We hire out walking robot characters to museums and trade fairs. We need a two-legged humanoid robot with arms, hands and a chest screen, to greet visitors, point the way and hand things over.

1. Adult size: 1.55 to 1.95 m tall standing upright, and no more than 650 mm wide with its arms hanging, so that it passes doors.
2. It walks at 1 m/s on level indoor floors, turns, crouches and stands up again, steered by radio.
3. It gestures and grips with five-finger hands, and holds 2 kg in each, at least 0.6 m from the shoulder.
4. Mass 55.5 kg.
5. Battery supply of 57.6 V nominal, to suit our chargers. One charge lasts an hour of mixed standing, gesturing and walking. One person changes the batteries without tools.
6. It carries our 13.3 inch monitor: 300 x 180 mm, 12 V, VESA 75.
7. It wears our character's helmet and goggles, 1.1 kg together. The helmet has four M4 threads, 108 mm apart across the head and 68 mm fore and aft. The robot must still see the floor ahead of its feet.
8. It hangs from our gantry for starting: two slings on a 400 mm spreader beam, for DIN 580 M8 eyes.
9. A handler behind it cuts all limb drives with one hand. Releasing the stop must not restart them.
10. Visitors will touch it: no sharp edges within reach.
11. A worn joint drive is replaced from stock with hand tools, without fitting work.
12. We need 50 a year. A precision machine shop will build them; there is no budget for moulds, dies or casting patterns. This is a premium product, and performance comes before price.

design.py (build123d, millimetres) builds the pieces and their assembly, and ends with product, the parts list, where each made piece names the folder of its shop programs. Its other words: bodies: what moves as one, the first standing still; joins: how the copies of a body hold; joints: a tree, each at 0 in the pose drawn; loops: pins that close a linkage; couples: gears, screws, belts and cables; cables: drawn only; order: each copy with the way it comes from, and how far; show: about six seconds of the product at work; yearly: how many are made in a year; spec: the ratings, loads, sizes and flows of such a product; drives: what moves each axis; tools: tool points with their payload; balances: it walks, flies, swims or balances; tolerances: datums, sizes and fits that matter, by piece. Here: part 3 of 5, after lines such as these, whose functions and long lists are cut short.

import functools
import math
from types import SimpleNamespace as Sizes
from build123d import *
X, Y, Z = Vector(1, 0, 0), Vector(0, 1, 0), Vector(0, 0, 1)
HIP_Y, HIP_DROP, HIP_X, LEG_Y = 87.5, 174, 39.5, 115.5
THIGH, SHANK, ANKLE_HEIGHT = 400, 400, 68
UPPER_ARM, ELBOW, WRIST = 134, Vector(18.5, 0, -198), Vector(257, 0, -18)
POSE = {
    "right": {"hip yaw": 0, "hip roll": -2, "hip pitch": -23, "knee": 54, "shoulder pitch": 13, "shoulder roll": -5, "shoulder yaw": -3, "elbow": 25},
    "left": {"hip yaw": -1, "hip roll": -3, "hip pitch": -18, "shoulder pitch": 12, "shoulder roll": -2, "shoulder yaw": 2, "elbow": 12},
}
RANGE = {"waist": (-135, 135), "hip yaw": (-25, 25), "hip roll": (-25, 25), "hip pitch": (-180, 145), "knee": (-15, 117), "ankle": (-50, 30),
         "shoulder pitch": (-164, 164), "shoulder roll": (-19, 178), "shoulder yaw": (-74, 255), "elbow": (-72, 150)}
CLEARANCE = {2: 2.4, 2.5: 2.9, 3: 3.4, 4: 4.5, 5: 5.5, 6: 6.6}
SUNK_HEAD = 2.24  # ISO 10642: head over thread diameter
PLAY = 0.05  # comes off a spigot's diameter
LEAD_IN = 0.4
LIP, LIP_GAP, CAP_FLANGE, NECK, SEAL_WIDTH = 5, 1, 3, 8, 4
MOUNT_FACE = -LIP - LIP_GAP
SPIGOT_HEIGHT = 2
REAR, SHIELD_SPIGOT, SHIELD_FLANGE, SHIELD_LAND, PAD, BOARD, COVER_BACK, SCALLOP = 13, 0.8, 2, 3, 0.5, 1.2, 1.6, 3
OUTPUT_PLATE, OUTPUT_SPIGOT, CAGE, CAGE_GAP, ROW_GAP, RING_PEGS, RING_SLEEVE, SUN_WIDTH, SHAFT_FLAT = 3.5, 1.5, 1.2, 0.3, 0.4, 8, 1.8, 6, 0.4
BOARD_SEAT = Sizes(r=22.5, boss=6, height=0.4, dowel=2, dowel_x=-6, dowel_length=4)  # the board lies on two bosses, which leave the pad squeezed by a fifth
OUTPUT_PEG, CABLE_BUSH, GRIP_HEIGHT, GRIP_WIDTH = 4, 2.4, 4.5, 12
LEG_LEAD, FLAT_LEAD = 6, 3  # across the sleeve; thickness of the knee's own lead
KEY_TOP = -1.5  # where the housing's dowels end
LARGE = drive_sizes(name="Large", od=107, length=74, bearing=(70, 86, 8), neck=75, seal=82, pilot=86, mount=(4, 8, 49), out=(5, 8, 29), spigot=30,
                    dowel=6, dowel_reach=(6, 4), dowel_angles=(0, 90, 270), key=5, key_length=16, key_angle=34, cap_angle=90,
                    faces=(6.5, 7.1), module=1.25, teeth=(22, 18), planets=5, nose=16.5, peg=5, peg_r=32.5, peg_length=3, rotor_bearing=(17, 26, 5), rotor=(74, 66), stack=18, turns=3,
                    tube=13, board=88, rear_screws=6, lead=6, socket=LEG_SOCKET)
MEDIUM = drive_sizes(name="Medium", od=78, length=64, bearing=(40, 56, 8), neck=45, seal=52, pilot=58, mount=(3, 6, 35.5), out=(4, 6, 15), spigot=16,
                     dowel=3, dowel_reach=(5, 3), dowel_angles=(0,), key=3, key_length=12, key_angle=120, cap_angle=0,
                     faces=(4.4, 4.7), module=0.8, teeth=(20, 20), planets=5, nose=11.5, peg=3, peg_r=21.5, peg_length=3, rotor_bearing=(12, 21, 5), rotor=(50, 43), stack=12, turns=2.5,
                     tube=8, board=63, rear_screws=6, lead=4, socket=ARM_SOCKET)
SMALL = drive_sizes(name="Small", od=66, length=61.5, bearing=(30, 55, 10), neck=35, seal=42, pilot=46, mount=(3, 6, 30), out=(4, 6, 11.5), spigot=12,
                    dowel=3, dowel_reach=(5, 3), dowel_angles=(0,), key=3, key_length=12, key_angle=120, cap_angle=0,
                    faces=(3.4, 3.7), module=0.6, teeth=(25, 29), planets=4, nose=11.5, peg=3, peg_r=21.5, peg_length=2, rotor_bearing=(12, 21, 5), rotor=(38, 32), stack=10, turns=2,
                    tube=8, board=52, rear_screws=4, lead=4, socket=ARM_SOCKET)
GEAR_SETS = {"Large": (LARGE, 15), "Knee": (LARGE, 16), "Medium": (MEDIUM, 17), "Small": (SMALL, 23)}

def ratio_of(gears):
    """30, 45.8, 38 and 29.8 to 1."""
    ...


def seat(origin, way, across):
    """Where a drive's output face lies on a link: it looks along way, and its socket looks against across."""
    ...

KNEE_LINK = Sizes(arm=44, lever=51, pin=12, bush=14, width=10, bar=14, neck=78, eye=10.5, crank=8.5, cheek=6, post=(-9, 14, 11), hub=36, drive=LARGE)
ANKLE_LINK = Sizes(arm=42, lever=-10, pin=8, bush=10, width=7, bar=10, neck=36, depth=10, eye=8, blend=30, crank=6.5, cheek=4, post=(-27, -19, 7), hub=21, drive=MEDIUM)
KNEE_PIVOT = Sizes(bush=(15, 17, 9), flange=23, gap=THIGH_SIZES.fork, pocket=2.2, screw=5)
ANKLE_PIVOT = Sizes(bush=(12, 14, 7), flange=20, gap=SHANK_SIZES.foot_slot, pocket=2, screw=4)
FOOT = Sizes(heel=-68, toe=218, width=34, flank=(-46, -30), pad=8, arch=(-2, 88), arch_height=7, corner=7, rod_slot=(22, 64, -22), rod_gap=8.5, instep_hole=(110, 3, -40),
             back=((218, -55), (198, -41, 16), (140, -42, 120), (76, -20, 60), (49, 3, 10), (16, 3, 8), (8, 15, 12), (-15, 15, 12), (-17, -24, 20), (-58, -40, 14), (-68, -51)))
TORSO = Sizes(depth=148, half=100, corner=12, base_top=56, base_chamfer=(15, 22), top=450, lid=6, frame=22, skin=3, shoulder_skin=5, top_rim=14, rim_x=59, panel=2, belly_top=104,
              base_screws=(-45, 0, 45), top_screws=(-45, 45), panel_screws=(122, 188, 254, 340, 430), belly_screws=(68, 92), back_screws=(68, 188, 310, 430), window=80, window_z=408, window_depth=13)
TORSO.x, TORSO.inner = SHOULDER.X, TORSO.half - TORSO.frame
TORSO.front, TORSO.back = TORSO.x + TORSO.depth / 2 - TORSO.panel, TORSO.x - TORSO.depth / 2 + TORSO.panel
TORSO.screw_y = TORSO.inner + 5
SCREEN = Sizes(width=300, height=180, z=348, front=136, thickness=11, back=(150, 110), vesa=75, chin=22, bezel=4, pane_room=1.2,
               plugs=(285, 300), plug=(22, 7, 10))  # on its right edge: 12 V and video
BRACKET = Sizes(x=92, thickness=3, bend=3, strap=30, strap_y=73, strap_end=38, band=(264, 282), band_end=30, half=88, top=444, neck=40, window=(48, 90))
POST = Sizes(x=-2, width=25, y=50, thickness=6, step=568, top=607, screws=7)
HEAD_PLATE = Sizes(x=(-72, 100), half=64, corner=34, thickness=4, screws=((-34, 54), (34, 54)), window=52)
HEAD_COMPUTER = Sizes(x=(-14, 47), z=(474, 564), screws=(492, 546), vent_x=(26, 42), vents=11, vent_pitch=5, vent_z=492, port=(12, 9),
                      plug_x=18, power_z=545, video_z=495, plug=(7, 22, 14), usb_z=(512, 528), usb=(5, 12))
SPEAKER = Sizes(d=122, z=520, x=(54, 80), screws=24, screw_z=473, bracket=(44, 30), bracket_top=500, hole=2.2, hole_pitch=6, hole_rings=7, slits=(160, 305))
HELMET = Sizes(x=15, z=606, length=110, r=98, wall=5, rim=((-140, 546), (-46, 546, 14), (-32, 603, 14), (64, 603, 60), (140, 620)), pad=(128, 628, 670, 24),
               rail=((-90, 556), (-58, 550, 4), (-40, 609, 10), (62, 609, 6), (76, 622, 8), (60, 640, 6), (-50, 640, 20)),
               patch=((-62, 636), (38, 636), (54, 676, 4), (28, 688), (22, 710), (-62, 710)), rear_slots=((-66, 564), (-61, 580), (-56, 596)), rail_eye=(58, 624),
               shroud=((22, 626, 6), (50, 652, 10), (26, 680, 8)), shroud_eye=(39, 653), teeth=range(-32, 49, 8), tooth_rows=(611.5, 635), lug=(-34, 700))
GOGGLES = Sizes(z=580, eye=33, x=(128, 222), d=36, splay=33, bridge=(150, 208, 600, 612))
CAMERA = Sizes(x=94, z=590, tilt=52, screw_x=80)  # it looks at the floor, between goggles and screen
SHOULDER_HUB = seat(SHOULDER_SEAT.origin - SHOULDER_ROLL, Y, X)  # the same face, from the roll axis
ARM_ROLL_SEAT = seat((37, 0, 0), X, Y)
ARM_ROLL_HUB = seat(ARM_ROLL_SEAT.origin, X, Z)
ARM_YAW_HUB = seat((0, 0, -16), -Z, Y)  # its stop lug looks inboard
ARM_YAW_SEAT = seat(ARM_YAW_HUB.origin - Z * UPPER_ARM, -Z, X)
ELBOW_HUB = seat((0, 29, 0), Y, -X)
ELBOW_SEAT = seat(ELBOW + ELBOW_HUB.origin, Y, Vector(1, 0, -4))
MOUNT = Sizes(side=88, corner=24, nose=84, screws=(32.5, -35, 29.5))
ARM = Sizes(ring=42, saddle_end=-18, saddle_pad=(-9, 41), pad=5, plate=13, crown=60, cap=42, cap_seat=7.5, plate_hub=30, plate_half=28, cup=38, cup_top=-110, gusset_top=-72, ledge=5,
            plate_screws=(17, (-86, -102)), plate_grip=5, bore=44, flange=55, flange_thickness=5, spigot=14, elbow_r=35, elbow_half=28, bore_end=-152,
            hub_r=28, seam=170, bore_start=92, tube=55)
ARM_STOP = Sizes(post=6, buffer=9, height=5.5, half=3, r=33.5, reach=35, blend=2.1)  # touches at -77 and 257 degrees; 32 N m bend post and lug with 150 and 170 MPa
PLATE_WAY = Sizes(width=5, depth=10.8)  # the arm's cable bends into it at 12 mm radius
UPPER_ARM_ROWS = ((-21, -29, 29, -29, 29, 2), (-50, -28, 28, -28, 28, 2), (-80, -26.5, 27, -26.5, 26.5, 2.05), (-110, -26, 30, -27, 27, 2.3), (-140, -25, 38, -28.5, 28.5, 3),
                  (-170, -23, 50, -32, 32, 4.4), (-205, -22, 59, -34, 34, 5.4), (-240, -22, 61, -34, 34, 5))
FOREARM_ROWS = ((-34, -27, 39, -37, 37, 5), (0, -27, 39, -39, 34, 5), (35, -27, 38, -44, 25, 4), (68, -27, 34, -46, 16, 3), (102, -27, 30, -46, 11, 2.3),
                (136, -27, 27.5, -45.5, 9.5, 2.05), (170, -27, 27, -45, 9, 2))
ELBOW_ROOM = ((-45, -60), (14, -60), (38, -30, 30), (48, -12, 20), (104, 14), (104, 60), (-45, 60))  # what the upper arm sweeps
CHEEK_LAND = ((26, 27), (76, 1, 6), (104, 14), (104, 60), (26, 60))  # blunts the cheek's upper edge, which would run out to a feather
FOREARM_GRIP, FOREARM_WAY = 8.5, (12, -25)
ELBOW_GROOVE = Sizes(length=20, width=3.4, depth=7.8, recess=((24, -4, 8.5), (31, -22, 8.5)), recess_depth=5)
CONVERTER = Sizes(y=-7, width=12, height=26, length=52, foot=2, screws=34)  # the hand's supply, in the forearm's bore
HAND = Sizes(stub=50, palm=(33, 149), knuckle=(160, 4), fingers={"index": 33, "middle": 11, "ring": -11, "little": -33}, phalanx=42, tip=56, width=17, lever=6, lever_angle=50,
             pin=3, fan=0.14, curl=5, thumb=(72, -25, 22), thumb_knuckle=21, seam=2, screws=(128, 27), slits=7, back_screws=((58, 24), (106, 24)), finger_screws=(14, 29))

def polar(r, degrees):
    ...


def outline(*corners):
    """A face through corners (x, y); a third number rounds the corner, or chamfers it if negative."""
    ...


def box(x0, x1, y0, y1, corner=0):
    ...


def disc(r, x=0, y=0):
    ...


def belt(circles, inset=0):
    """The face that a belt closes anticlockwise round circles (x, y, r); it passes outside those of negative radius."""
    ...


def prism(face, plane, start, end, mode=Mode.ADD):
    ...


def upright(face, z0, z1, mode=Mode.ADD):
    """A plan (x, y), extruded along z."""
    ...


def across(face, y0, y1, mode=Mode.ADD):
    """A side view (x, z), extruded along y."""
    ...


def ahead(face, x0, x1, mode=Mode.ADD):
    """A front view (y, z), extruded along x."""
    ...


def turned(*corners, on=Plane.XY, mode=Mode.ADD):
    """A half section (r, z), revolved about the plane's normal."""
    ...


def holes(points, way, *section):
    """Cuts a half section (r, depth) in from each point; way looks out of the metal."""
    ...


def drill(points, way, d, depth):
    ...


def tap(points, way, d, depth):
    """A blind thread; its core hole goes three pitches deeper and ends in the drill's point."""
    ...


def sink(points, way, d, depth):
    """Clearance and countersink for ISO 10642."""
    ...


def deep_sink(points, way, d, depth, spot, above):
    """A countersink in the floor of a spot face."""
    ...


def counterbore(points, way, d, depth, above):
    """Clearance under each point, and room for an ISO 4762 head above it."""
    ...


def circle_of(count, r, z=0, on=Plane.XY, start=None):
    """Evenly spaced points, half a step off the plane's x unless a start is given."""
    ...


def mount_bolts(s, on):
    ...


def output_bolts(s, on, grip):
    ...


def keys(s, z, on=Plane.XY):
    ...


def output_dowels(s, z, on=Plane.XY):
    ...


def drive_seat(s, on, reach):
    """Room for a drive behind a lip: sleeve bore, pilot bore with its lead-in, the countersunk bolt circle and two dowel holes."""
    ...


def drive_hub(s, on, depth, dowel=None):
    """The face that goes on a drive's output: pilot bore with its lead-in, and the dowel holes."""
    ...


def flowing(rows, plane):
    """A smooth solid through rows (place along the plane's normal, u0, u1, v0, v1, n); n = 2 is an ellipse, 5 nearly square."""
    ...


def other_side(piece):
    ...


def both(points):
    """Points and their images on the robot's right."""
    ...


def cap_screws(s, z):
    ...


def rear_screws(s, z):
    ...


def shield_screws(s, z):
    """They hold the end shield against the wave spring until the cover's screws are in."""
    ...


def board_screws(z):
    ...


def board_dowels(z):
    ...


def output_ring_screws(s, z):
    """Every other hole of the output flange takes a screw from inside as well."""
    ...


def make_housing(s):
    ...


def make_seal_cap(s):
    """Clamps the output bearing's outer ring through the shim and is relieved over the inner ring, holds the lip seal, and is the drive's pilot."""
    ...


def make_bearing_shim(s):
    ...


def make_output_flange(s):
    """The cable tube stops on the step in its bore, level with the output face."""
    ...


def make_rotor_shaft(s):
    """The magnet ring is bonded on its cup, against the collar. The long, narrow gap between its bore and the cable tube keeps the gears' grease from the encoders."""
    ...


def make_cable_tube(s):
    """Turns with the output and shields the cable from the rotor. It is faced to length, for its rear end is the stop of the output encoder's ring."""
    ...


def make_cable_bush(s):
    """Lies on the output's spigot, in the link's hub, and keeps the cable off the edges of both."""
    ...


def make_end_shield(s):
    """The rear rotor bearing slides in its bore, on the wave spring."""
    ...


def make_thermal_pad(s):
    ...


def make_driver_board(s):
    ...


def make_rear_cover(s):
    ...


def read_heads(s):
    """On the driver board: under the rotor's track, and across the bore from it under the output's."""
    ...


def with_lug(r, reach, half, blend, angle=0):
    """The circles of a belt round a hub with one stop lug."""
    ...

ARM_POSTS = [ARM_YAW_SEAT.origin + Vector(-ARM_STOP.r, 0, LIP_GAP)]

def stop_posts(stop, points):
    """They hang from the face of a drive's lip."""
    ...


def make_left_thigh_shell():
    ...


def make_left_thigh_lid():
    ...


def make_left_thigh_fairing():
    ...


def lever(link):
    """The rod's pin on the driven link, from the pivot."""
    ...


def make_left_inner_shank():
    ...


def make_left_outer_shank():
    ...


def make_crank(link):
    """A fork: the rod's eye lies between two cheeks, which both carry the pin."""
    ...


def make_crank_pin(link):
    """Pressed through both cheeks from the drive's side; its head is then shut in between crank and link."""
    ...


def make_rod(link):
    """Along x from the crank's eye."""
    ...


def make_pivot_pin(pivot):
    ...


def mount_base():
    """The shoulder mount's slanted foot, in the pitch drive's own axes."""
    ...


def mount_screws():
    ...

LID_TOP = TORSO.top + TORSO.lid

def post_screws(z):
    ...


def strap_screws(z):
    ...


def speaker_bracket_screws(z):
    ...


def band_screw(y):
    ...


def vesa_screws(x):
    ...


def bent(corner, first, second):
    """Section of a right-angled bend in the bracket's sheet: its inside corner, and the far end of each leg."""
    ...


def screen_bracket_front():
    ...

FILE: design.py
def make_screen_bracket():
    """One bent sheet: two straps over the top plate, two bands round the sides."""
    b, face = BRACKET, BRACKET.x + BRACKET.thickness
    with BuildPart() as part:
        ahead(screen_bracket_front(), b.x, face)
        for side in (1, -1):
            across(bent((b.x, LID_TOP), b.strap_end, b.top), side * (b.strap_y - b.strap / 2), side * (b.strap_y + b.strap / 2))
        band = outline((b.band_end, TORSO.half), (b.x, TORSO.half, b.bend), (b.x, b.half), (face, b.half), (face, TORSO.half + b.thickness, b.bend + b.thickness), (b.band_end, TORSO.half + b.thickness))
        for side_band in (band, band.mirror(Plane.XZ)):
            upright(side_band, *b.band)
        drill(vesa_screws(face), X, CLEARANCE[4], b.thickness)  # VESA 75
        drill(both(strap_screws(LID_TOP + b.thickness)), Z, CLEARANCE[3], b.thickness)
        for side in (1, -1):
            drill([band_screw(side * (TORSO.half + b.thickness))], Y * side, CLEARANCE[3], b.thickness)
    return part.part


def screen_glass(room=0):
    s, bezel = SCREEN, SCREEN.bezel - room
    return box(bezel - s.width / 2, s.width / 2 - bezel, s.z - s.height / 2 + s.chin - room, s.z + s.height / 2 - bezel, 1 + room)


def screen_plug(z):
    """Where a lead leaves its plug, rearward."""
    return SCREEN.front - 2 - SCREEN.plug[0], -(SCREEN.width + SCREEN.plug[1]) / 2, z


def make_screen():
    s, back = SCREEN, BRACKET.x + BRACKET.thickness
    with BuildPart() as part:
        ahead(box(-s.width / 2, s.width / 2, s.z - s.height / 2, s.z + s.height / 2, 3), s.front - s.thickness, s.front)
        ahead(box(-s.back[0] / 2, s.back[0] / 2, s.z - s.back[1] / 2, s.z + s.back[1] / 2, 12), back, s.front - s.thickness)
        ahead(screen_glass(s.pane_room), s.front - 1.5, s.front, Mode.SUBTRACT)
        drill(vesa_screws(back), -X, 4, 9)  # VESA 75
        length, thickness, height = s.plug
        for z in s.plugs:
            x, y, _ = screen_plug(z)
            upright(outline((x, y + thickness / 2, 1), (x, y - thickness / 2, 1), (x + length, y - thickness / 2, 3), (x + length, y + thickness / 2)), z - height / 2, z + height / 2)
    return part.part


def make_screen_panel():
    with BuildPart() as part:
        ahead(screen_glass(), SCREEN.front - 1.5, SCREEN.front - 0.3)
    return part.part


def make_orange_plug():
    """An XT90 pair; it hangs on its two leads, against the upper pack's case."""
    with BuildPart() as part:
        across(box(-10, 10, -24, 24, 2), -10, 0)
        across(box(-11, 11, -1, 1), -11, -9.5, Mode.SUBTRACT)
    return part.part


# ================================================================ head
def head_computer_screws(y):
    return [Vector(POST.x, y, z) for z in HEAD_COMPUTER.screws]


def make_head_post():
    p = POST
    with BuildPart() as part:
        across(box(p.x - p.width / 2, p.x + p.width / 2, LID_TOP, p.step), -p.thickness / 2, p.thickness / 2)
        tap([v - Y * p.y for v in post_screws(LID_TOP)], -Z, 3, 8)
        tap([v - Y * p.y for v in post_screws(p.step)], Z, 3, 8)
        drill(head_computer_screws(p.thickness / 2), Y, CLEARANCE[3], p.thickness)
    return part.part


def make_head_standoff():
    p = POST
    with BuildPart() as part:
        across(box(p.x - p.width / 2, p.x + p.width / 2, p.step, p.top), -p.thickness / 2, p.thickness / 2)
        drill([v - Y * p.y for v in post_screws(p.top)], Z, CLEARANCE[3], p.top - p.step)
    return part.part


PLATE_TOP = POST.top + HEAD_PLATE.thickness


def helmet_screws(z):
    return both([(x, y, z) for x, y in HEAD_PLATE.screws])


def camera_screws(z):
    return both([(CAMERA.screw_x, 22.5, z)])


def make_head_plate():
    h = HEAD_PLATE
    with BuildPart() as part:
        upright(outline((h.x[0], -h.half, h.corner), (h.x[1], -h.half, h.corner + 20), (h.x[1], h.half, h.corner + 20), (h.x[0], h.half, h.corner)), POST.top, PLATE_TOP)
        drill([(0, 0, PLATE_TOP)], Z, h.window, h.thickness)
        drill(both(post_screws(PLATE_TOP)) + camera_screws(PLATE_TOP), Z, CLEARANCE[3], h.thickness)
        drill(helmet_screws(PLATE_TOP), Z, CLEARANCE[4], h.thickness)
    return part.part


CAMERA_VIEW = Plane((CAMERA.x, 0, CAMERA.z), x_dir=Y, z_dir=X.rotate(Axis.Y, CAMERA.tilt))


def make_depth_camera():
    """With its tilting foot."""
    c = CAMERA
    with BuildPart() as part:
        prism(box(-45, 45, -11, 11, 10), CAMERA_VIEW, -12, 12)
        upright(box(c.screw_x - 5, c.x, -28, 28, 3), POST.top - 10, POST.top)
        drill([CAMERA_VIEW.from_local_coords((y, 0, 12)) for y in (-30, -14, 10, 28)], CAMERA_VIEW.z_dir, 8, 0.8)
        drill(camera_screws(POST.top), Z, 3, 6)
    return part.part


def make_head_computer():
    h, half, (x0, x1) = HEAD_COMPUTER, POST.y - POST.thickness / 2, HEAD_COMPUTER.vent_x
    with BuildPart() as part:
        upright(box(*h.x, -half, half, 3), *h.z)
        for side in (1, -1):
            drill(head_computer_screws(side * half), Y * side, 3, 6)
            for z in range(h.vent_z, h.vent_z + h.vents * h.vent_pitch, h.vent_pitch):  # slanted vents
                across(outline((x0, z), (x1, z + x1 - x0), (x1, z + x1 - x0 + 2.5), (x0, z + 2.5)), side * (half - 2), side * half, Mode.SUBTRACT)
        across(box(x0, x0 + h.port[0], h.z[0] + 3, h.z[0] + 3 + h.port[1], 0.5), -half, 8 - half, Mode.SUBTRACT)  # a free port
        x, (width, length, height), (usb_width, usb_height) = h.plug_x, h.plug, h.usb
        for z in h.usb_z:
            across(box(x - usb_width / 2, x + usb_width / 2, z - usb_height / 2, z + usb_height / 2, 0.5), -half, 8 - half, Mode.SUBTRACT)
        for plug in (disc(width / 2, x, h.power_z), box(x - width / 2, x + width / 2, h.video_z - height / 2, h.video_z + height / 2, 2)):
            across(plug, -half - length, -half)
    return part.part


def speaker_screws(x):
    return both([(x, SPEAKER.screws / 2, SPEAKER.screw_z)])


def make_speaker_bracket():
    (w, foot), t, x = SPEAKER.bracket, BRACKET.thickness, SPEAKER.x[0]
    with BuildPart() as part:
        across(outline((x - foot, LID_TOP), (x, LID_TOP, BRACKET.bend + t), (x, SPEAKER.bracket_top), (x - t, SPEAKER.bracket_top), (x - t, LID_TOP + t, BRACKET.bend), (x - foot, LID_TOP + t)), -w / 2, w / 2)
        drill(both(speaker_bracket_screws(LID_TOP + t)), Z, CLEARANCE[3], t)
        drill(speaker_screws(x), X, CLEARANCE[3], t)
    return part.part


def make_speakerphone():
    s, r = SPEAKER, SPEAKER.d / 2
    depth, on = s.x[1] - s.x[0], Plane((s.x[0], 0, s.z), x_dir=Y, z_dir=X)
    with BuildPart() as part:
        turned((0, 0), (r, 0, 3), (r, depth - 5, 3), (r - 15, depth), (r - 17, depth), (r - 17, depth - 1), (0, depth - 1), on=on)
        drill([p for k in range(1, s.hole_rings + 1) for p in circle_of(6 * k, k * s.hole_pitch, depth, on)], X, s.hole, 3)
        for angle in s.slits:  # the microphones
            sector = outline((0, 0), polar(2 * r, angle - 10), polar(2 * r, angle + 10))
            for slit in (r - 6, r - 9, r - 12):
                prism((disc(slit + 0.6) - disc(slit - 0.6)) & sector, on, depth - 6, depth, Mode.SUBTRACT)
        for k in range(6):  # keys
            turned((0, depth - 6), (3.5, depth - 6), (3.5, depth - 1, 0.8), (0, depth - 1), on=Plane(on.from_local_coords((*polar(r - 9, 200 + 13 * k), 0)), z_dir=X))
        drill(speaker_screws(s.x[0]), -X, 3, 6)
    return part.part


def helmet_dome(grow):
    h = HELMET
    with BuildPart() as part:
        with BuildSketch(Plane((h.x, 0, h.z))):
            Ellipse(h.length + grow, h.r + grow)
            split(bisect_by=Plane.XZ, keep=Keep.BOTTOM)
        revolve(axis=Axis((h.x, 0, h.z), X))
    return part.part.rotate(Axis((h.x, 0, h.z), X), -90)


def shroud_screws(x):
    return [Vector(x, 0, z) for z in (HELMET.pad[1] + 8, HELMET.pad[2] - 8)]


def helmet_trim(face, start, grow):
    """A rail or patch that stands off the shell."""
    with BuildPart() as part:
        add(helmet_dome(grow))
        across(face, start, 200, Mode.INTERSECT)
    return part.part


def helmet_shroud():
    h = HELMET
    with BuildPart() as part:
        add(helmet_dome(4))
        ahead(outline(*h.shroud, *[(-y, z, corner) for y, z, corner in h.shroud[::-1]]), h.x, 200, Mode.INTERSECT)
        for side in (1, -1):
            ahead(disc(5, side * h.shroud_eye[0], h.shroud_eye[1]), h.x, 200, Mode.SUBTRACT)
    return part.part


def helmet_side(x, z, grow=0):
    """How far out the shell, or a trim of this height, stands at a point of the side view."""
    h = HELMET
    return (h.r + grow) * math.sqrt(1 - ((x - h.x) / (h.length + grow)) ** 2 - ((z - h.z) / (h.r + grow)) ** 2)


def make_helmet():
    h = HELMET
    front, z0, z1, half = h.pad
    with BuildPart() as part:
        add(helmet_dome(0))
        rail = helmet_trim(outline(*h.rail), 20, 6)
        add([helmet_trim(outline(*h.patch), -200, 1.5), rail, other_side(rail), helmet_shroud()])
        ahead(outline((-half - 10, z0, 6), (half + 10, z0, 6), (half - 6, z1, 6), (6 - half, z1, 6)), 60, front)  # the shroud's seat
        x, z = h.lug
        across(outline((x - 4, z - 12), (x + 14, z - 6), (x + 14, z + 1), (x - 4, z + 5, 1.5)), -8, 8)  # the crown's lug
        add(helmet_dome(-h.wall), mode=Mode.SUBTRACT)
        across(outline(*h.rim, (140, 480), (-140, 480)), -150, 150, Mode.SUBTRACT)
        for side in (1, -1):
            for x in (-30, -10, 10, 30):  # the rails' slots
                across(box(x, x + 14, 617, 633, 2), side * (h.r + 3 - 0.004 * (x + 7 - h.x) ** 2 - 1.5), side * 130, Mode.SUBTRACT)
            for x, z in ((x, z) for x in h.teeth for z in h.tooth_rows):  # the notches along the rails' edges
                across(box(x - 2, x + 2, z, z + 3), side * (helmet_side(x, z, 6) - 3), side * 130, Mode.SUBTRACT)
            for x, z in h.rear_slots:
                across(box(x - 5, x + 5, z - 4, z + 4, 2), side * (helmet_side(x, z, 6) - 6), side * 130, Mode.SUBTRACT)
            across(disc(8, *h.rail_eye), side * (helmet_side(*h.rail_eye) + 1), side * 130, Mode.SUBTRACT)
            for x, z in ((4, 652), (90, 634), h.rail_eye):  # the bolts of chin strap and rail
                across(disc(4.5, x, z), side * (helmet_side(x, z) - 2), side * (helmet_side(x, z) + 4))
        for p in helmet_screws(PLATE_TOP):  # the liner's posts
            upright(disc(6, p.X, p.Y), PLATE_TOP, h.z - 3.5 + h.r * math.sqrt(1 - ((p.X - h.x) / h.length) ** 2 - (p.Y / h.r) ** 2) - 2)
        drill(helmet_screws(PLATE_TOP), -Z, 4, 10)
        drill(shroud_screws(front), X, 4, 8)
    return part.part


GOGGLE_SCREWS = both([(GOGGLES.bridge[1] - 16, 8, 644)])

def make_goggle_mount():
    front, z0, z1, _ = HELMET.pad
    x, top = GOGGLE_SCREWS[0].X, GOGGLE_SCREWS[0].Z
    with BuildPart() as part:
        across(outline((front, z0), (front + 16, z0, 3), (front + 24, top), (x + 24, top, 2), (x + 24, top + 10, 2), (front + 30, top + 15), (front + 14, z1, 4), (front, z1)), -17, 17)
        across(disc(10, front + 22, top + 8), -24, 24)  # the hinge's knobs
        counterbore(shroud_screws(front + 4), X, 4, 4, 120)
        counterbore([p + Z * 4 for p in GOGGLE_SCREWS], Z, 3, 4, 20)
    return part.part


def goggle_tubes():
    """Each tube's plane: at its objective, looking out."""
    g = GOGGLES
    inner = [Plane((g.x[1], side * g.eye, g.z), z_dir=X) for side in (1, -1)]
    ways = [Vector(*polar(1, side * g.splay)) for side in (1, -1)]
    return inner + [Plane(Vector(g.x[0] - 4, math.copysign(g.eye + 14, way.Y), g.z) + way * 84, z_dir=way) for way in ways]


def make_goggles():
    g, r = GOGGLES, GOGGLES.d / 2
    x0, x1, z0, z1 = g.bridge
    with BuildPart() as part:
        upright(outline((x0, -72, 8), (x1 - 22, -72, 8), (x1, -30, 8), (x1, 30, 8), (x1 - 22, 72, 8), (x0, 72, 8)), z0, z1)
        upright(box(x1 - 30, x1 - 2, -16, 16, 4), z1, GOGGLE_SCREWS[0].Z)
        for k, tube in enumerate(goggle_tubes()):
            length = g.x[1] - g.x[0] if k < 2 else 76
            turned((0, -3), (r - 5, -3), (r - 4, 0), (r, 0, -1), (r, -16), (r - 2, -17), (r - 2, -24), (r + 1, -27), (r + 1, 16 - length), (r - 3, 12 - length), (r - 3, -length), (0, -length), on=tube)
            hanger = tube.origin - tube.z_dir * 45
            upright(disc(11, hanger.X, hanger.Y), g.z, z0 + 1)
        drill(GOGGLE_SCREWS, Z, 3, 8)
    return part.part


def make_goggle_lens():
    with BuildPart() as part:
        turned((0, -3), (GOGGLES.d / 2 - 5, -3), (GOGGLES.d / 2 - 5, -2.2), (5, -1), (0, -1))
    return part.part


# ================================================================ arms
def socket_down(on):
    return seat(on.origin, on.z_dir, -on.y_dir)


def make_shoulder_mount():
    """Holds the pitch drive off the torso's side, its outer end raised; drawn on the drive's axis."""
    m, base, half = MOUNT, mount_base(), MOUNT.side / 2
    with BuildPart() as part:
        upright(box(-half, half, -half, half, m.corner), -100, -LIP_GAP)
        turned((0, -LIP_GAP), (m.nose / 2, -LIP_GAP), (m.nose / 2 + 13, -LIP_GAP - 13), (m.nose / 2 + 13, -100), (0, -100), mode=Mode.INTERSECT)
        split(bisect_by=base, keep=Keep.TOP)
        drive_seat(MEDIUM, socket_down(Plane.XY), 100)
        tap(mount_screws(), -base.z_dir, 4, 8)
    return part.part


def make_left_shoulder_link():
    """A saddle on the pitch drive's output, with the ring that holds the roll drive."""
    a, back, face = ARM, SHOULDER_HUB.origin.Y, ARM_ROLL_SEAT.origin.X - LIP_GAP
    low, high = a.saddle_pad
    with BuildPart() as part:
        ahead(belt([(0, 0, a.ring), (back + 5, high - 5, 5), (back + 5, low + 5, 5)]), a.saddle_end, face)
        ahead(outline((-6, 60), (-6, 30), (-20, -26), (-20, -60), (60, -60), (60, 60)), a.saddle_end, face - LIP, Mode.SUBTRACT)
        drive_seat(MEDIUM, ARM_ROLL_SEAT, face - LIP - a.saddle_end)
        drive_hub(MEDIUM, SHOULDER_HUB, 30, 3.5)
        counterbore(output_bolts(MEDIUM, SHOULDER_HUB, a.pad), Y, 4, a.pad, 40)
        ahead(box(back + a.pad + 2, -25, SHOULDER_HUB.origin.Z - 5.5, SHOULDER_HUB.origin.Z + 5.5, 5.4), a.saddle_end, SHOULDER_HUB.origin.X, Mode.SUBTRACT)  # cable way
    return part.part


ARM_PLATE_X = ARM_ROLL_HUB.origin.X
CUP_BOTTOM = ARM_YAW_SEAT.origin.Z + LIP_GAP


def arm_plate_screws(x):
    return both([(x, ARM.plate_screws[0], z) for z in ARM.plate_screws[1]])


def shoulder_crown():
    """The arm's front: a barrel down the plate that closes in a dome over the roll axis."""
    r = ARM.crown
    turned((0, CUP_BOTTOM), (r, CUP_BOTTOM), (r, r, r), (0, r), on=Plane((ARM_PLATE_X + ARM.plate - r, 0, 0), x_dir=-X), mode=Mode.INTERSECT)


def plate_way():
    ahead(belt([(0, z, PLATE_WAY.width / 2) for z in (0, ARM.gusset_top - 5)]), ARM_PLATE_X, ARM_PLATE_X + PLATE_WAY.depth, Mode.SUBTRACT)


def make_shoulder_plate():
    """From the roll drive's output down to the yaw cup."""
    a, front, bottom = ARM, ARM_PLATE_X + ARM.plate, CUP_BOTTOM + ARM.ledge
    with BuildPart() as part:
        ahead(belt([(0, 0, a.plate_hub), (1 - a.plate_half, bottom + 1, 1), (a.plate_half - 1, bottom + 1, 1)]), ARM_PLATE_X, front + 1)
        shoulder_crown()
        drill([(front, 0, 0)], X, a.cap, a.plate - a.cap_seat)
        drive_hub(MEDIUM, ARM_ROLL_HUB, a.cap_seat)
        sink(output_bolts(MEDIUM, ARM_ROLL_HUB, a.cap_seat), X, 4, a.cap_seat)
        tap(arm_plate_screws(ARM_PLATE_X), -X, 4, 6.2)
        plate_way()
    return part.part


def make_shoulder_cap():
    """Hides the roll drive's screws; it is levered out by its hole."""
    front = ARM_PLATE_X + ARM.plate
    with BuildPart() as part:
        ahead(disc(ARM.cap / 2 - 0.25), ARM_PLATE_X + ARM.cap_seat, front + 1)
        shoulder_crown()
        drill([(front, 0, 7)], X, 5, ARM.plate)
        plate_way()
    return part.part


def make_yaw_cup():
    """Holds the upper arm's yaw drive."""
    a, front = ARM, ARM_PLATE_X
    with BuildPart() as part:
        upright(belt([(0, 0, a.cup), (front + 3, 3 - a.plate_half, 3), (front + a.plate - a.crown / 2, 0, a.crown / 2), (front + 3, a.plate_half - 3, 3)]), CUP_BOTTOM, a.gusset_top)
        upright(box(front, 60, -40, 40), CUP_BOTTOM + a.ledge, a.gusset_top, Mode.SUBTRACT)
        across(outline((-40, a.cup_top), (-4, a.cup_top, 40), (front - 7, a.gusset_top), (-40, a.gusset_top)), -40, 40, Mode.SUBTRACT)
        drive_seat(SMALL, ARM_YAW_SEAT, 80)
        stop_posts(ARM_STOP, ARM_POSTS)
        deep_sink(arm_plate_screws(front - a.plate_grip), -X, 4, a.plate_grip, 11, front)
    return part.part


def radial_screws(on, r):
    """Four screws round a spigot: (point, the way out)."""
    return [(p, (p - on.origin).normalized()) for p in circle_of(4, r, 0, on)]


ARM_TOP = ARM_YAW_HUB.origin.Z - ARM.flange_thickness
ARM_TOP_SCREWS = Plane((0, 0, ARM_TOP - ARM.spigot / 2))
SEAM_SCREWS = Plane((ARM.seam - ARM.spigot / 2, 0, WRIST.Z), x_dir=Y, z_dir=X)
WRIST_SCREWS = Plane(WRIST - X * ARM.spigot / 2, x_dir=Y, z_dir=X)


def spigot_threads(z, wall):
    for p, way in radial_screws(Plane((0, 0, z)), ARM.bore / 2):
        drill([p], way, 3, wall + 0.5)  # tapped through


def make_arm_flange():
    a, top, spigot = ARM, ARM.flange_thickness + ARM.spigot, (ARM.bore - PLAY) / 2
    with BuildPart() as part:
        turned((0, 0), (spigot, 0), (spigot, top, -0.6), (spigot - 5, top), (spigot - 5, a.flange_thickness), (0, a.flange_thickness))
        upright(belt(with_lug(a.flange / 2, ARM_STOP.reach, ARM_STOP.half, ARM_STOP.blend, 180)), 0, a.flange_thickness)
        drive_hub(SMALL, Plane.XY, a.flange_thickness, 3.5)
        drill(output_bolts(SMALL, Plane.XY, a.flange_thickness), Z, CLEARANCE[4], a.flange_thickness)
        spigot_threads(top - a.spigot / 2, 5)
    return part.part


def socket_bore(mouth, way, depth):
    holes([mouth], way, (ARM.bore / 2 + LEAD_IN, 0), (ARM.bore / 2, LEAD_IN), (ARM.bore / 2, depth))


def sunk_radial_screws(on, r):
    for p, way in radial_screws(on, r):
        head = SUNK_HEAD * 1.5
        holes([p], way, (head + 2, -2), (CLEARANCE[3] / 2, head - CLEARANCE[3] / 2), (CLEARANCE[3] / 2, r - ARM.bore / 2 + 1))


@functools.cache
def make_left_upper_arm():
    a, (x, _, z) = ARM, ELBOW
    with BuildPart() as part:
        add(flowing(UPPER_ARM_ROWS, Plane.XY))
        across(belt([(x, z, a.elbow_r), (x + 20, z + 75, 26), (40, 0, 0), (-40, 0, 0), (-12, z + 85, 20)]), -40, 40, Mode.INTERSECT)
        for side in (1, -1):
            across(box(-60, 90, z - 60, UPPER_ARM_ROWS[3][0]), side * a.elbow_half, side * 40, Mode.SUBTRACT)
        socket_bore((0, 0, ARM_TOP), Z, ARM_TOP - a.bore_end)
        drive_seat(SMALL, ELBOW_SEAT, 60)
        across(belt([(x - 5, z + 20, 8.5), (x - 12, z + 48, 8.5)]), -a.elbow_half - 2, 12 - a.elbow_half, Mode.SUBTRACT)  # the elbow drive's plug
        sunk_radial_screws(ARM_TOP_SCREWS, 28)
    return part.part


CONVERTER_SEAT = Plane((ARM.bore_start, CONVERTER.y, WRIST.Z), x_dir=Z, z_dir=X)


def converter_screws(z, on=Plane.XY):
    return circle_of(2, CONVERTER.screws / 2, z, on, 0)


def make_hand_converter():
    c = CONVERTER
    with BuildPart() as part:
        upright(belt([(p.X, p.Y, 3.2) for p in converter_screws(0)]), 0, c.foot)
        upright(box(-c.height / 2, c.height / 2, -c.width / 2, c.width / 2, 1), 0, c.length)
        drill(converter_screws(c.foot), Z, CLEARANCE[3], c.foot)
    return part.part


@functools.cache
def make_left_forearm():
    a, hub, groove = ARM, ELBOW_HUB.origin.Y, ELBOW_GROOVE
    with BuildPart() as part:
        add(flowing(FOREARM_ROWS, Plane.YZ))
        across(belt([(0, 0, a.hub_r), (90, -30, 38), (200, -70, 0), (200, 40, 0)]), -40, 50, Mode.INTERSECT)
        across(outline(*ELBOW_ROOM), -40, hub, Mode.SUBTRACT)
        across(outline(*CHEEK_LAND), hub, 50, Mode.SUBTRACT)
        socket_bore((a.seam, 0, WRIST.Z), X, a.seam - a.bore_start)
        drill([(a.bore_start, *FOREARM_WAY)], X, 10, 60)  # cable way
        tap(converter_screws(0, CONVERTER_SEAT), X, 3, 7)
        drive_hub(SMALL, ELBOW_HUB, SPIGOT_HEIGHT + CABLE_BUSH + 0.1, 3.5)
        deep_sink(output_bolts(SMALL, ELBOW_HUB, FOREARM_GRIP), Y, 4, FOREARM_GRIP, 10.5, 10)
        across(belt([(x, 0, groove.width / 2) for x in (0, groove.length)]), hub, hub + groove.depth, Mode.SUBTRACT)
        across(belt(groove.recess), hub, hub + groove.recess_depth, Mode.SUBTRACT)
        sunk_radial_screws(SEAM_SCREWS, 26.5)
    return part.part


def make_wrist_tube():
    """Along z from the forearm's seam."""
    a, length, spigot = ARM, WRIST.X - ARM.seam, (ARM.bore - PLAY) / 2
    with BuildPart() as part:
        turned((spigot - 4, -a.spigot), (spigot, -a.spigot, -0.6), (spigot, 0), (a.tube / 2 - 0.5, 0, -LEAD_IN), (a.tube / 2, length - 20), (a.tube / 2, length, -1), (a.bore / 2, length, -LEAD_IN),
               (a.bore / 2, 6), (spigot - 4, 6))
        spigot_threads(-a.spigot / 2, 4)
        sunk_radial_screws(Plane((0, 0, length - a.spigot / 2)), a.tube / 2 - 0.5)
    return part.part


# ================================================================ the bought hand; x along it from the wrist, its palm toward -y
LINK_FOOT = Vector(*polar(HAND.lever, HAND.lever_angle))
LINK_HEAD = Vector(HAND.phalanx, 0) + Vector(*polar(HAND.lever, -HAND.lever_angle))
CHEEK, LINK_SLOT, LUG = 5.5, 1.8, 8.5


def knuckle_lug(on, link_pin, tail):
    """Two cheeks with pins for a phalanx outside them, and a pin for the link between them."""
    for side in (1, -1):
        prism(belt([(0, 0, LUG), (tail, 0, LUG - 1.5)]), on, side * LINK_SLOT, side * CHEEK)
        prism(disc(HAND.pin / 2), on, side * CHEEK, side * HAND.width / 2)
    prism(disc(1, link_pin.X, link_pin.Y), on, -LINK_SLOT, LINK_SLOT)


def knuckle_plane(z):
    """The fingers fan out from the middle of the hand."""
    return Plane(Pos(*HAND.knuckle, z) * Rot(0, -HAND.fan * z, 0))


def thumb_base_plane():
    return Plane(HAND.thumb, x_dir=-Y, z_dir=X)


THUMB_KNUCKLE = Plane((HAND.thumb_knuckle, 0, 0), x_dir=X, z_dir=Y)  # in the thumb base's own axes


def make_left_palm():
    h, (x0, x1), (tx, ty, tz) = HAND, HAND.palm, HAND.thumb
    plan = outline((x0, -30), (x0 + 22, -42, 10), (x1, -43, 6), (x1, 43, 6), (x0 + 8, 47, 6), (x0, 30))
    with BuildPart() as part:
        across(plan, -13, 22)
        chamfer(part.faces().sort_by(Axis.Y)[-1].edges(), 4)
        upright(outline((x0, -30), (x1, -30), (x1, 14), (x1 - 30, 22), (x0, 22)), -60, 60, Mode.INTERSECT)
        across(box(0, 200, -60, 60) - offset(plan, -1, mode=Mode.PRIVATE), h.seam - 0.5, h.seam + 0.5, Mode.SUBTRACT)  # the back cover's seam
        for side in (1, -1):  # the palm's screws
            holes([(h.screws[0], -13, side * h.screws[1])], -Y, (2.6, 0), (2.6, 0.6), (1, 0.6), (1, 2))
        holes([(x, 22, z) for x, z in h.back_screws], Y, (1.6, 0), (1.6, 0.6), (0.7, 0.6), (0.7, 1.5))
        for k in range(h.slits):
            z = 5 * (k - h.slits // 2)
            across(box(h.screws[0] - 3, h.screws[0] + 3, z - 1, z + 1), -13, -12, Mode.SUBTRACT)
        spigot = (ARM.bore - PLAY) / 2
        turned((0, -ARM.spigot), (spigot, -ARM.spigot, -0.6), (spigot, 0), (h.stub / 2, 0), (h.stub / 2, x0 + 4, 4), (0, x0 + 4), on=Plane.YZ)
        for p, way in radial_screws(Plane((-ARM.spigot / 2, 0, 0), x_dir=Y, z_dir=X), ARM.bore / 2):
            drill([p], way, 3, 7)
        for z in h.fingers.values():
            knuckle_lug(knuckle_plane(z), LINK_FOOT, x1 - h.knuckle[0] - 2)
            prism(outline((x1 - h.knuckle[0] - 3, 6.5), (1, 6.5), (1, 10.5, 2), (x1 - h.knuckle[0] - 3, 9.5)), knuckle_plane(z), -CHEEK, CHEEK)  # the knuckle's cap
        for x in (tx - 15.3, tx + 10.3):  # the thumb's fork
            ahead(belt([(ty, tz, 7), (-10, tz, 10)]), x, x + 5)
        ahead(disc(2, ty, tz), tx - 11, tx + 11)
    return part.part


def make_thumb_base():
    with BuildPart() as part:
        upright(belt([(0, 0, 9), (7, 0, 6)]), -10, 10)
        upright(box(9, 11, -CHEEK, CHEEK), -7, 7)
        drill([(0, 0, 10)], Z, 4.06, 20)
        knuckle_lug(THUMB_KNUCKLE, LINK_FOOT, -7)
    return part.part


def make_phalanx():
    """A channel, open toward the palm."""
    h, inside = HAND, CHEEK + 0.2
    with BuildPart() as part:
        for side in (1, -1):
            upright(belt([(0, 0, 8), (h.phalanx, 0, 7.5)]), side * inside, side * h.width / 2)
        upright(outline((5, 6), (h.phalanx - 5, 6), (h.phalanx - 5, 10.5, -1), (5, 10.5, -1)), -h.width / 2, h.width / 2)
        upright(box(0, h.phalanx, 0, LUG + 0.5), -inside, inside, Mode.SUBTRACT)
        drill([(x, 0, h.width / 2) for x in (0, h.phalanx)], Z, h.pin + 0.06, h.width)
        drill([(x, 10.5, 0) for x in h.finger_screws], Y, 2, 0.5)  # its cover's screws
    return part.part


def make_finger_link():
    with BuildPart() as part:
        upright(belt([(LINK_FOOT.X, LINK_FOOT.Y, 2.2), (LINK_HEAD.X, LINK_HEAD.Y, 2.2)]), 0.2 - LINK_SLOT, LINK_SLOT - 0.2)
        drill([p + Z * LINK_SLOT for p in (LINK_FOOT, LINK_HEAD)], Z, 2.06, 2 * LINK_SLOT)
    return part.part


def finger_tip(length):
    with BuildPart() as part:
        add(flowing(((10.5, -7, 7, -6.5, 6.5, 3), (0.45 * length, -6, 5, -5.5, 5.5, 3), (0.7 * length, -10, 3, -7, 7, 3), (0.92 * length, -14, -2, -6.5, 6.5, 3), (length, -14, -7, -4.5, 4.5, 2.5)), Plane.YZ))
        knuckle_lug(Plane.XY, LINK_HEAD - X * HAND.phalanx, 8)
    return part.part


def make_finger_tip():
    return finger_tip(HAND.tip)


def make_thumb_tip():
    return finger_tip(HAND.tip - 22)


# ================================================================ sizes and sides of the pieces above
def make_ankle_crank():
    return make_crank(ANKLE_LINK)


def make_ankle_crank_pin():
    return make_crank_pin(ANKLE_LINK)


def make_ankle_pin():
    return make_pivot_pin(ANKLE_PIVOT)


def make_ankle_rod():
    return make_rod(ANKLE_LINK)


def make_knee_crank():
    return make_crank(KNEE_LINK)


def make_knee_crank_pin():
    return make_crank_pin(KNEE_LINK)


def make_knee_pin():
    return make_pivot_pin(KNEE_PIVOT)


def make_knee_rod():
    return make_rod(KNEE_LINK)


def make_large_bearing_shim():
    return make_bearing_shim(LARGE)


def make_large_cable_bush():
    return make_cable_bush(LARGE)


def make_large_cable_tube():
    return make_cable_tube(LARGE)


def make_large_driver_board():
    return make_driver_board(LARGE)


def make_large_end_shield():
    return make_end_shield(LARGE)


def make_large_housing():
    return make_housing(LARGE)


def make_large_output_flange():
    return make_output_flange(LARGE)


def make_large_rear_cover():
    return make_rear_cover(LARGE)


def make_large_rotor_shaft():
    return make_rotor_shaft(LARGE)


def make_large_seal_cap():
    return make_seal_cap(LARGE)


def make_large_thermal_pad():
    return make_thermal_pad(LARGE)


def make_medium_bearing_shim():
    return make_bearing_shim(MEDIUM)


def make_medium_cable_bush():
    return make_cable_bush(MEDIUM)


def make_medium_cable_tube():
    return make_cable_tube(MEDIUM)


def make_medium_driver_board():
    return make_driver_board(MEDIUM)


def make_medium_end_shield():
    return make_end_shield(MEDIUM)


def make_medium_housing():
    return make_housing(MEDIUM)


def make_medium_output_flange():
    return make_output_flange(MEDIUM)


def make_medium_rear_cover():
    return make_rear_cover(MEDIUM)


def make_medium_rotor_shaft():
    return make_rotor_shaft(MEDIUM)


def make_medium_seal_cap():
    return make_seal_cap(MEDIUM)


def make_medium_thermal_pad():
    return make_thermal_pad(MEDIUM)


def make_right_forearm():
    return other_side(make_left_forearm())


def make_right_inner_shank():
    return other_side(make_left_inner_shank())


def make_right_outer_shank():
    return other_side(make_left_outer_shank())


def make_right_shoulder_link():
    return other_side(make_left_shoulder_link())


def make_right_thigh_fairing():
    return other_side(make_left_thigh_fairing())


def make_right_thigh_lid():
    return other_side(make_left_thigh_lid())


def make_right_thigh_shell():
    return other_side(make_left_thigh_shell())


def make_right_upper_arm():
    return other_side(make_left_upper_arm())


def make_small_bearing_shim():
    return make_bearing_shim(SMALL)


def make_small_cable_bush():
    return make_cable_bush(SMALL)


def make_small_cable_tube():
    return make_cable_tube(SMALL)


def make_small_driver_board():
    return make_driver_board(SMALL)


def make_small_end_shield():
    return make_end_shield(SMALL)


def make_small_housing():
    return make_housing(SMALL)


def make_small_output_flange():
    return make_output_flange(SMALL)


def make_small_rear_cover():
    return make_rear_cover(SMALL)


def make_small_rotor_shaft():
    return make_rotor_shaft(SMALL)


def make_small_seal_cap():
    return make_seal_cap(SMALL)


def make_small_thermal_pad():
    return make_thermal_pad(SMALL)


def make_right_palm():
    return other_side(make_left_palm())


# ================================================================ the layout: every copy's place, link and step of assembly
PLACES, BODIES, JOINS, JOINTS, COUPLES, LOOPS, DRIVES, CABLES, TOOLS = {}, {}, [], [], [], [], [], [], []


def numbers(vector):
    return [round(v, 5) + 0.0 for v in vector]


class Link:
    """A body that moves as one. Its places are given as on the left side; side = -1 mirrors them."""

    def __init__(self, name, frame, side=1):
        self.name, self.frame, self.side = name, frame, side
        BODIES.setdefault(name, [])

    def point(self, p):
        x, y, z = p
        return (self.frame * Pos(x, self.side * y, z)).position

    def way(self, v):
        return self.point(v) - self.frame.position

    def on(self, plane, flat=False):
        """The place of a piece that is symmetric about its own xz plane, or about its xy plane if flat."""
        return Plane(self.point(plane.origin), x_dir=self.way(plane.x_dir), z_dir=self.way(plane.z_dir) * (self.side if flat else 1)).location

    def hinge(self, name, at, axis, angle=0, limits=None, tilt=0):
        """The next link, turned by angle about axis; a hinge on the right turns as the left one's image."""
        turn = Vector(self.side * axis.X, axis.Y, self.side * axis.Z)
        start = self.frame * Pos(at[0], self.side * at[1], at[2]) * Rot(self.side * tilt, 0, 0)
        child = Link(name, start * Location((0, 0, 0), tuple(turn), angle), self.side)
        JOINTS.append({"name": name, "type": "hinge", "on": self.name, "moves": name, "at": numbers(start.position), "axis": numbers(child.way(axis) * self.side)})
        if limits:
            JOINTS[-1]["range"] = [round(v - angle, 2) for v in limits]
        return child

    def add(self, piece, place=None):
        PLACES.setdefault(piece, []).append(self.frame if place is None else place)
        BODIES[self.name].append(f"{piece}-{len(PLACES[piece])}")
        return BODIES[self.name][-1]


class Steps(list):
    """An order of assembly."""

    def put(self, copies, way=None, travel=0, path=None):
        copies = [copies] if isinstance(copies, str) else copies
        self.append({"put": copies, **({"path": [numbers(v) for v in path]} if path else {"from": numbers(way), "travel": travel} if way is not None else {})})
        return copies[0]

    def group(self, name, steps, way, travel=0, path=None):
        self.append({"group": name, "steps": steps})
        self.put("@" + name, way, travel, path)

    def screws(self, link, kind, d, length, points, way, travel=0, aside=None):
        """Screws that come straight in, or first from aside to the mouths of their holes."""
        piece, out = f"{kind} screw M{d}x{length}", link.way(way)
        placed = [link.add(piece, Plane(link.point(p), z_dir=out).location) for p in points]
        travel = travel or length + 1
        self.put(placed, out, travel, aside and [out * travel, link.way(aside)])

    def radial(self, link, on, r):
        for p, way in radial_screws(on, r):
            self.screws(link, "Countersunk", 3, 10, [p], way)


def join(a, b, how):
    JOINS.append([a, b, how])


def cable(d, *points, finish="black rubber"):
    CABLES.append({"d": d, "finish": finish, "through": [[link.name, numbers(link.point(p)), numbers(link.way(Vector(way).normalized()))] for link, p, way in points]})


def bearing(name, shaft, housing, place, shaft_copy, housing_copy):
    inner, outer = shaft.add(f"{name} inner ring", place), housing.add(f"{name} outer ring", place)
    join(inner, shaft_copy, "press")
    if housing_copy:
        join(outer, housing_copy, "glue")  # with retaining compound; the wave spring holds it on its shoulder meanwhile
    return [inner, outer]


def cable_bush(steps, link, s, hub, link_copy, travel=10):
    """With a negative travel it goes in from the drive's side, before the link is fitted."""
    join(steps.put(link.add(f"{s.name} cable bush", link.on(hub)), link.way(hub.z_dir) * math.copysign(1, travel), abs(travel)), link_copy, "glue")


def dowels(steps, link, d, length, points, way, pressed_into):
    """Each stands on its point and reaches along way."""
    placed = [link.add(f"Dowel {d}x{length}", Plane(link.point(p), z_dir=link.way(way)).location) for p in points]
    steps.put(placed, link.way(way), length)
    for copy in placed:
        join(copy, pressed_into, "press")


def buffers(steps, link, name, posts, link_copy):
    for p in posts:
        join(steps.put(link.add(name, link.on(Plane(p, x_dir=X, z_dir=-Z))), link.way(-Z), 12), link_copy, "glue")


def grommet(steps, link, at, way, hole, wall):
    steps.put(link.add(f"Grommet {hole}x{wall}", Plane(link.point(at), z_dir=link.way(way)).location), link.way(way), wall + 3)


# By axis: gear set, rated and peak N m, rad/s. Motor x ratio x 0.87 gives 81 / 240 N m (Large), 124 / 367 (Knee), 29.8 / 79 (Medium) and 11.7 / 32.4 (Small).
DRIVE_OF = {"waist": ("Large", 75, 220, 23), "hip yaw": ("Large", 75, 220, 23), "hip roll": ("Large", 75, 220, 23), "hip pitch": ("Large", 75, 220, 23),
            "knee": ("Knee", 120, 360, 14), "ankle": ("Medium", 28, 59, 9), "shoulder pitch": ("Medium", 28, 75, 9), "shoulder roll": ("Medium", 28, 75, 9),
            "shoulder yaw": ("Small", 11, 32, 20), "elbow": ("Small", 11, 32, 20)}

def drive(order, axis, joint, case, on, output, hub, path=None, follows=None):
    """Builds one drive aside, puts it behind its lip and bolts it there. Returns where its cables end."""
    gears, rated, peak, speed = DRIVE_OF[axis]
    s, ratio = GEAR_SETS[gears][0], ratio_of(gears) * (-1 if axis == "waist" else 1)
    size, follows, from_behind = s.name, follows or joint, axis == "shoulder pitch"
    rotor, cage = (Link(f"{joint} {part}", case.frame, case.side) for part in ("rotor", "planets"))
    for body in (rotor, cage):
        JOINTS.append({"name": body.name, "type": "hinge", "on": case.name, "moves": body.name, "at": numbers(case.point(on.origin)), "axis": next(j["axis"] for j in JOINTS if j["name"] == follows)})
    here, out, front = case.on(on), output.on(hub), case.way(on.z_dir)
    rear, ball = -front, f"Bearing {6803 if s is LARGE else 6801}"

    def local(points):
        return [on.from_local_coords(tuple(p)) for p in points]

    rings = "Large" if s is LARGE else "Small"
    steps, spindle, closure, gearing = Steps(), Steps(), Steps(), Steps()
    housing = steps.put(case.add(f"{size} housing", here))
    stator = steps.put(case.add(f"{size} stator", here), rear, 28)
    shaft = spindle.put(rotor.add(f"{size} rotor shaft", here))
    magnets = spindle.put(rotor.add(f"{size} rotor", here), rear, 25)
    spindle.put(bearing(ball, rotor, case, here * Pos(0, 0, s.web_bottom), shaft, housing), front, 16)
    spindle.put(bearing(ball, rotor, case, here * Pos(0, 0, s.rear_bearing), shaft, None), rear, 12)
    steps.group(f"{joint} spindle", spindle, rear, 36)
    shield = closure.put(case.add(f"{size} end shield", here))
    dowels(closure, case, BOARD_SEAT.dowel, BOARD_SEAT.dowel_length, local(board_dowels(s.board_back + BOARD_SEAT.dowel_length)), -on.z_dir, shield)
    closure.put(case.add(f"{rings} wave spring", here * Pos(0, 0, s.spring_seat)), front, 8)
    steps.group(f"{joint} shield", closure, rear, 12)
    steps.screws(case, "Countersunk", 2, 6, local(shield_screws(s, s.end - SHIELD_FLANGE)), -on.z_dir)

    # Each gear goes into the open housing by itself. The sun's bond cures before the planets go in with the grease; the rotor is turned to let the teeth mesh.
    steps.put(case.add(f"{gears} ring gear", here), front, 32)
    sun = steps.put(rotor.add(f"{gears} sun", here), front, 28)
    carrier = steps.put(cage.add(f"{gears} planet carrier", here), front, 28)
    flange = gearing.put(output.add(f"{size} output flange", out))
    gearing.put(bearing(f"{size} output bearing", output, case, here * Pos(0, 0, s.gear_top), flange, None), rear, 10)
    annulus = gearing.put(output.add(f"{gears} output ring", out), rear, 8)
    gearing.screws(Link(output.name, out), "Countersunk", s.out[0], 2 * s.out[0], output_ring_screws(s, s.flange_back - OUTPUT_PLATE), -Z, 24)
    tube = gearing.put(output.add(f"{size} cable tube", out), rear, 30)
    liner = gearing.put(output.add(f"{size} tube liner", out), front, s.length)
    dowels(gearing, Link(output.name, out), s.dowel, sum(s.dowel_reach), output_dowels(s, -s.dowel_reach[0]), Z, flange)
    steps.group(f"{joint} gearing", gearing, front, s.length)

    steps.put(case.add(f"{size} bearing shim", here * Pos(0, 0, -NECK)), front, 14)
    cap = steps.put(case.add(f"{size} seal cap", here), front, 14)
    steps.screws(case, "Countersunk", 2.5, 8, local(cap_screws(s, MOUNT_FACE)), on.z_dir)
    seal = steps.put(case.add(f"{size} lip seal", here * Pos(0, 0, -LIP_GAP - 0.5 - SEAL_WIDTH)), front, 10)
    dowels(steps, case, s.key, s.key_length, keys(s, KEY_TOP - s.key_length, on), on.z_dir, housing)
    fast = steps.put(rotor.add(f"{rings} rotor encoder ring", here * Pos(0, 0, s.track_face)), rear, 8)
    slow = steps.put(output.add(f"{rings} output encoder ring", out * Pos(0, 0, s.track_face)), rear, 6)
    steps.put(case.add(f"{size} thermal pad", here * Pos(0, 0, s.pad_top - PAD)), rear, 4)

    card, lid, on_board = Steps(), Steps(), here * Pos(0, 0, s.board_top) * Rot(180, 0, 0)
    board = card.put(case.add(f"{size} driver board", on_board))
    heads = [case.add("Encoder read head", on_board * Pos(*at)) for at in read_heads(s)]
    card.put(heads, front, 4)
    socket = card.put(case.add("Flat lead grip" if axis == "knee" else "Upright drive socket" if from_behind else s.socket.name, on_board * Pos(s.socket_x, 0, BOARD)), rear, 4)
    passed = axis in ("waist", "knee")  # one lead passes the board untouched
    if not passed:
        join(card.put(case.add(f"{rings} lead grip", on_board * Pos(0, 0, BOARD)), rear, 4), board, "glue")
    steps.group(f"{joint} board", card, rear, 4)
    steps.screws(case, "Cap", 2.5, 5 if s is LARGE else 4, local(board_screws(s.board_back)), -on.z_dir)
    cover = case.add(f"{size} rear cover", here)
    if passed:
        lid.put(cover)
        join(lid.put(case.add("Cover bush", here * Pos(0, 0, -s.length)), front, 12), cover, "glue")
        steps.group(f"{joint} cover", lid, rear, 14)
    else:
        steps.put(cover, rear, 14)
    steps.screws(case, "Cap", 2.5, 16, local(rear_screws(s, SCALLOP - s.length)), -on.z_dir)
    order.group(f"{joint} drive", steps, rear, s.length + 30, path)
    order.screws(case, "Countersunk", s.mount[0], 16, mount_bolts(s, on), on.z_dir)

    for a, b, how in ((stator, housing, "glue"), (magnets, shaft, "glue"), (sun, shaft, "glue"), (tube, flange, "glue"), (fast, shaft, "glue"), (slow, tube, "glue"),
                      (seal, cap, "press"), (liner, tube, "press"), *[(part, board, "solder") for part in (socket, *heads)]):
        join(a, b, how)
    COUPLES.append({"follows": cage.name, "drive": follows, "ratio": round(ratio / (2 + 2 * s.planet / s.sun), 3), "between": [carrier, annulus], "unit": True})
    COUPLES.append({"follows": rotor.name, "drive": cage.name, "ratio": round(2 + 2 * s.planet / s.sun, 3), "between": [sun, carrier], "unit": True})
    DRIVES.append({"joint": joint, "by": [stator, magnets], "rated": rated, "peak": peak, "speed": round(math.degrees(speed)), "brake": False})
    cable(s.lead - 1, *[(case, on.from_local_coords((s.lead_r, 0, z)), -on.z_dir) for z in (s.stack_bottom - s.turns, s.board_back)])  # the three phases
    length, _, height = s.socket.size
    contacts = ((s.socket_x - length / 4, 0, FLAT_LEAD / 2 - s.length) if axis == "knee" else (s.socket_x, 0, s.board_back - length + s.socket.mouth) if from_behind
                else (s.socket_x - length / 2 + s.socket.mouth, 0, s.board_back - height / 2))
    plug, way = on.from_local_coords(contacts), on.z_dir if from_behind else on.x_dir
    return Sizes(plug=(case, plug, way), entry=(case, plug - way * s.socket.mouth, way),
                 board=(case, on.from_local_coords((0, 0, s.board_back)), on.z_dir), out=(output, hub.origin + hub.z_dir * SPIGOT_HEIGHT, hub.z_dir))


def backwards(*points):
    return [(link, p, -Vector(way)) for link, p, way in points]


def leg_drop(pose, knee):
    """From the hip's roll axis down to the sole's lowest edge."""
    roll, pitch = math.radians(pose["hip roll"]), math.radians(pose["hip pitch"])
    return (THIGH * math.cos(pitch) + SHANK * math.cos(pitch + math.radians(knee)) + ANKLE_HEIGHT) * math.cos(roll) - (LEG_Y + FOOT.width / 2) * math.sin(roll)


HIP_HEIGHT = leg_drop(POSE["right"], POSE["right"]["knee"])
POSE["left"]["knee"] = math.degrees(math.acos(1 + (HIP_HEIGHT - leg_drop(POSE["left"], -POSE["left"]["hip pitch"])) / SHANK / math.cos(math.radians(POSE["left"]["hip roll"])))) - POSE["left"]["hip pitch"]
SIDES = {"right": -1, "left": 1}
ORDER = Steps()
pelvis = Link("pelvis", Pos(0, 0, HIP_HEIGHT + HIP_DROP))
torso = pelvis.hinge("waist", (0, 0, 0), Z, 0, RANGE["waist"])


def axis_of(parent, hand, axis, at, way, tilt=0):
    return parent.hinge(f"{hand} {axis}", tuple(at), way, POSE[hand][axis], RANGE[axis], tilt)


def parallelogram(name, base, motor, driven, link, angle):
    """The crank that stays parallel to the driven link's lever, and the rod between them."""
    crank = base.hinge(f"{name} crank", (motor.X, 0, motor.Z), Y, angle)
    arm = lever(link)
    rod = crank.hinge(f"{name} rod", tuple(arm), Y, -angle)
    LOOPS.append({"between": [rod.name, driven.name], "at": numbers(driven.point(arm)), "axis": numbers(driven.way(Y))})
    down = (driven.point(arm) - rod.frame.position).normalized()
    place = Plane(rod.frame.position, x_dir=down, z_dir=rod.way(-Y) * rod.side).location
    return crank, seat((0, motor.Y, 0), Y, -arm), rod, place
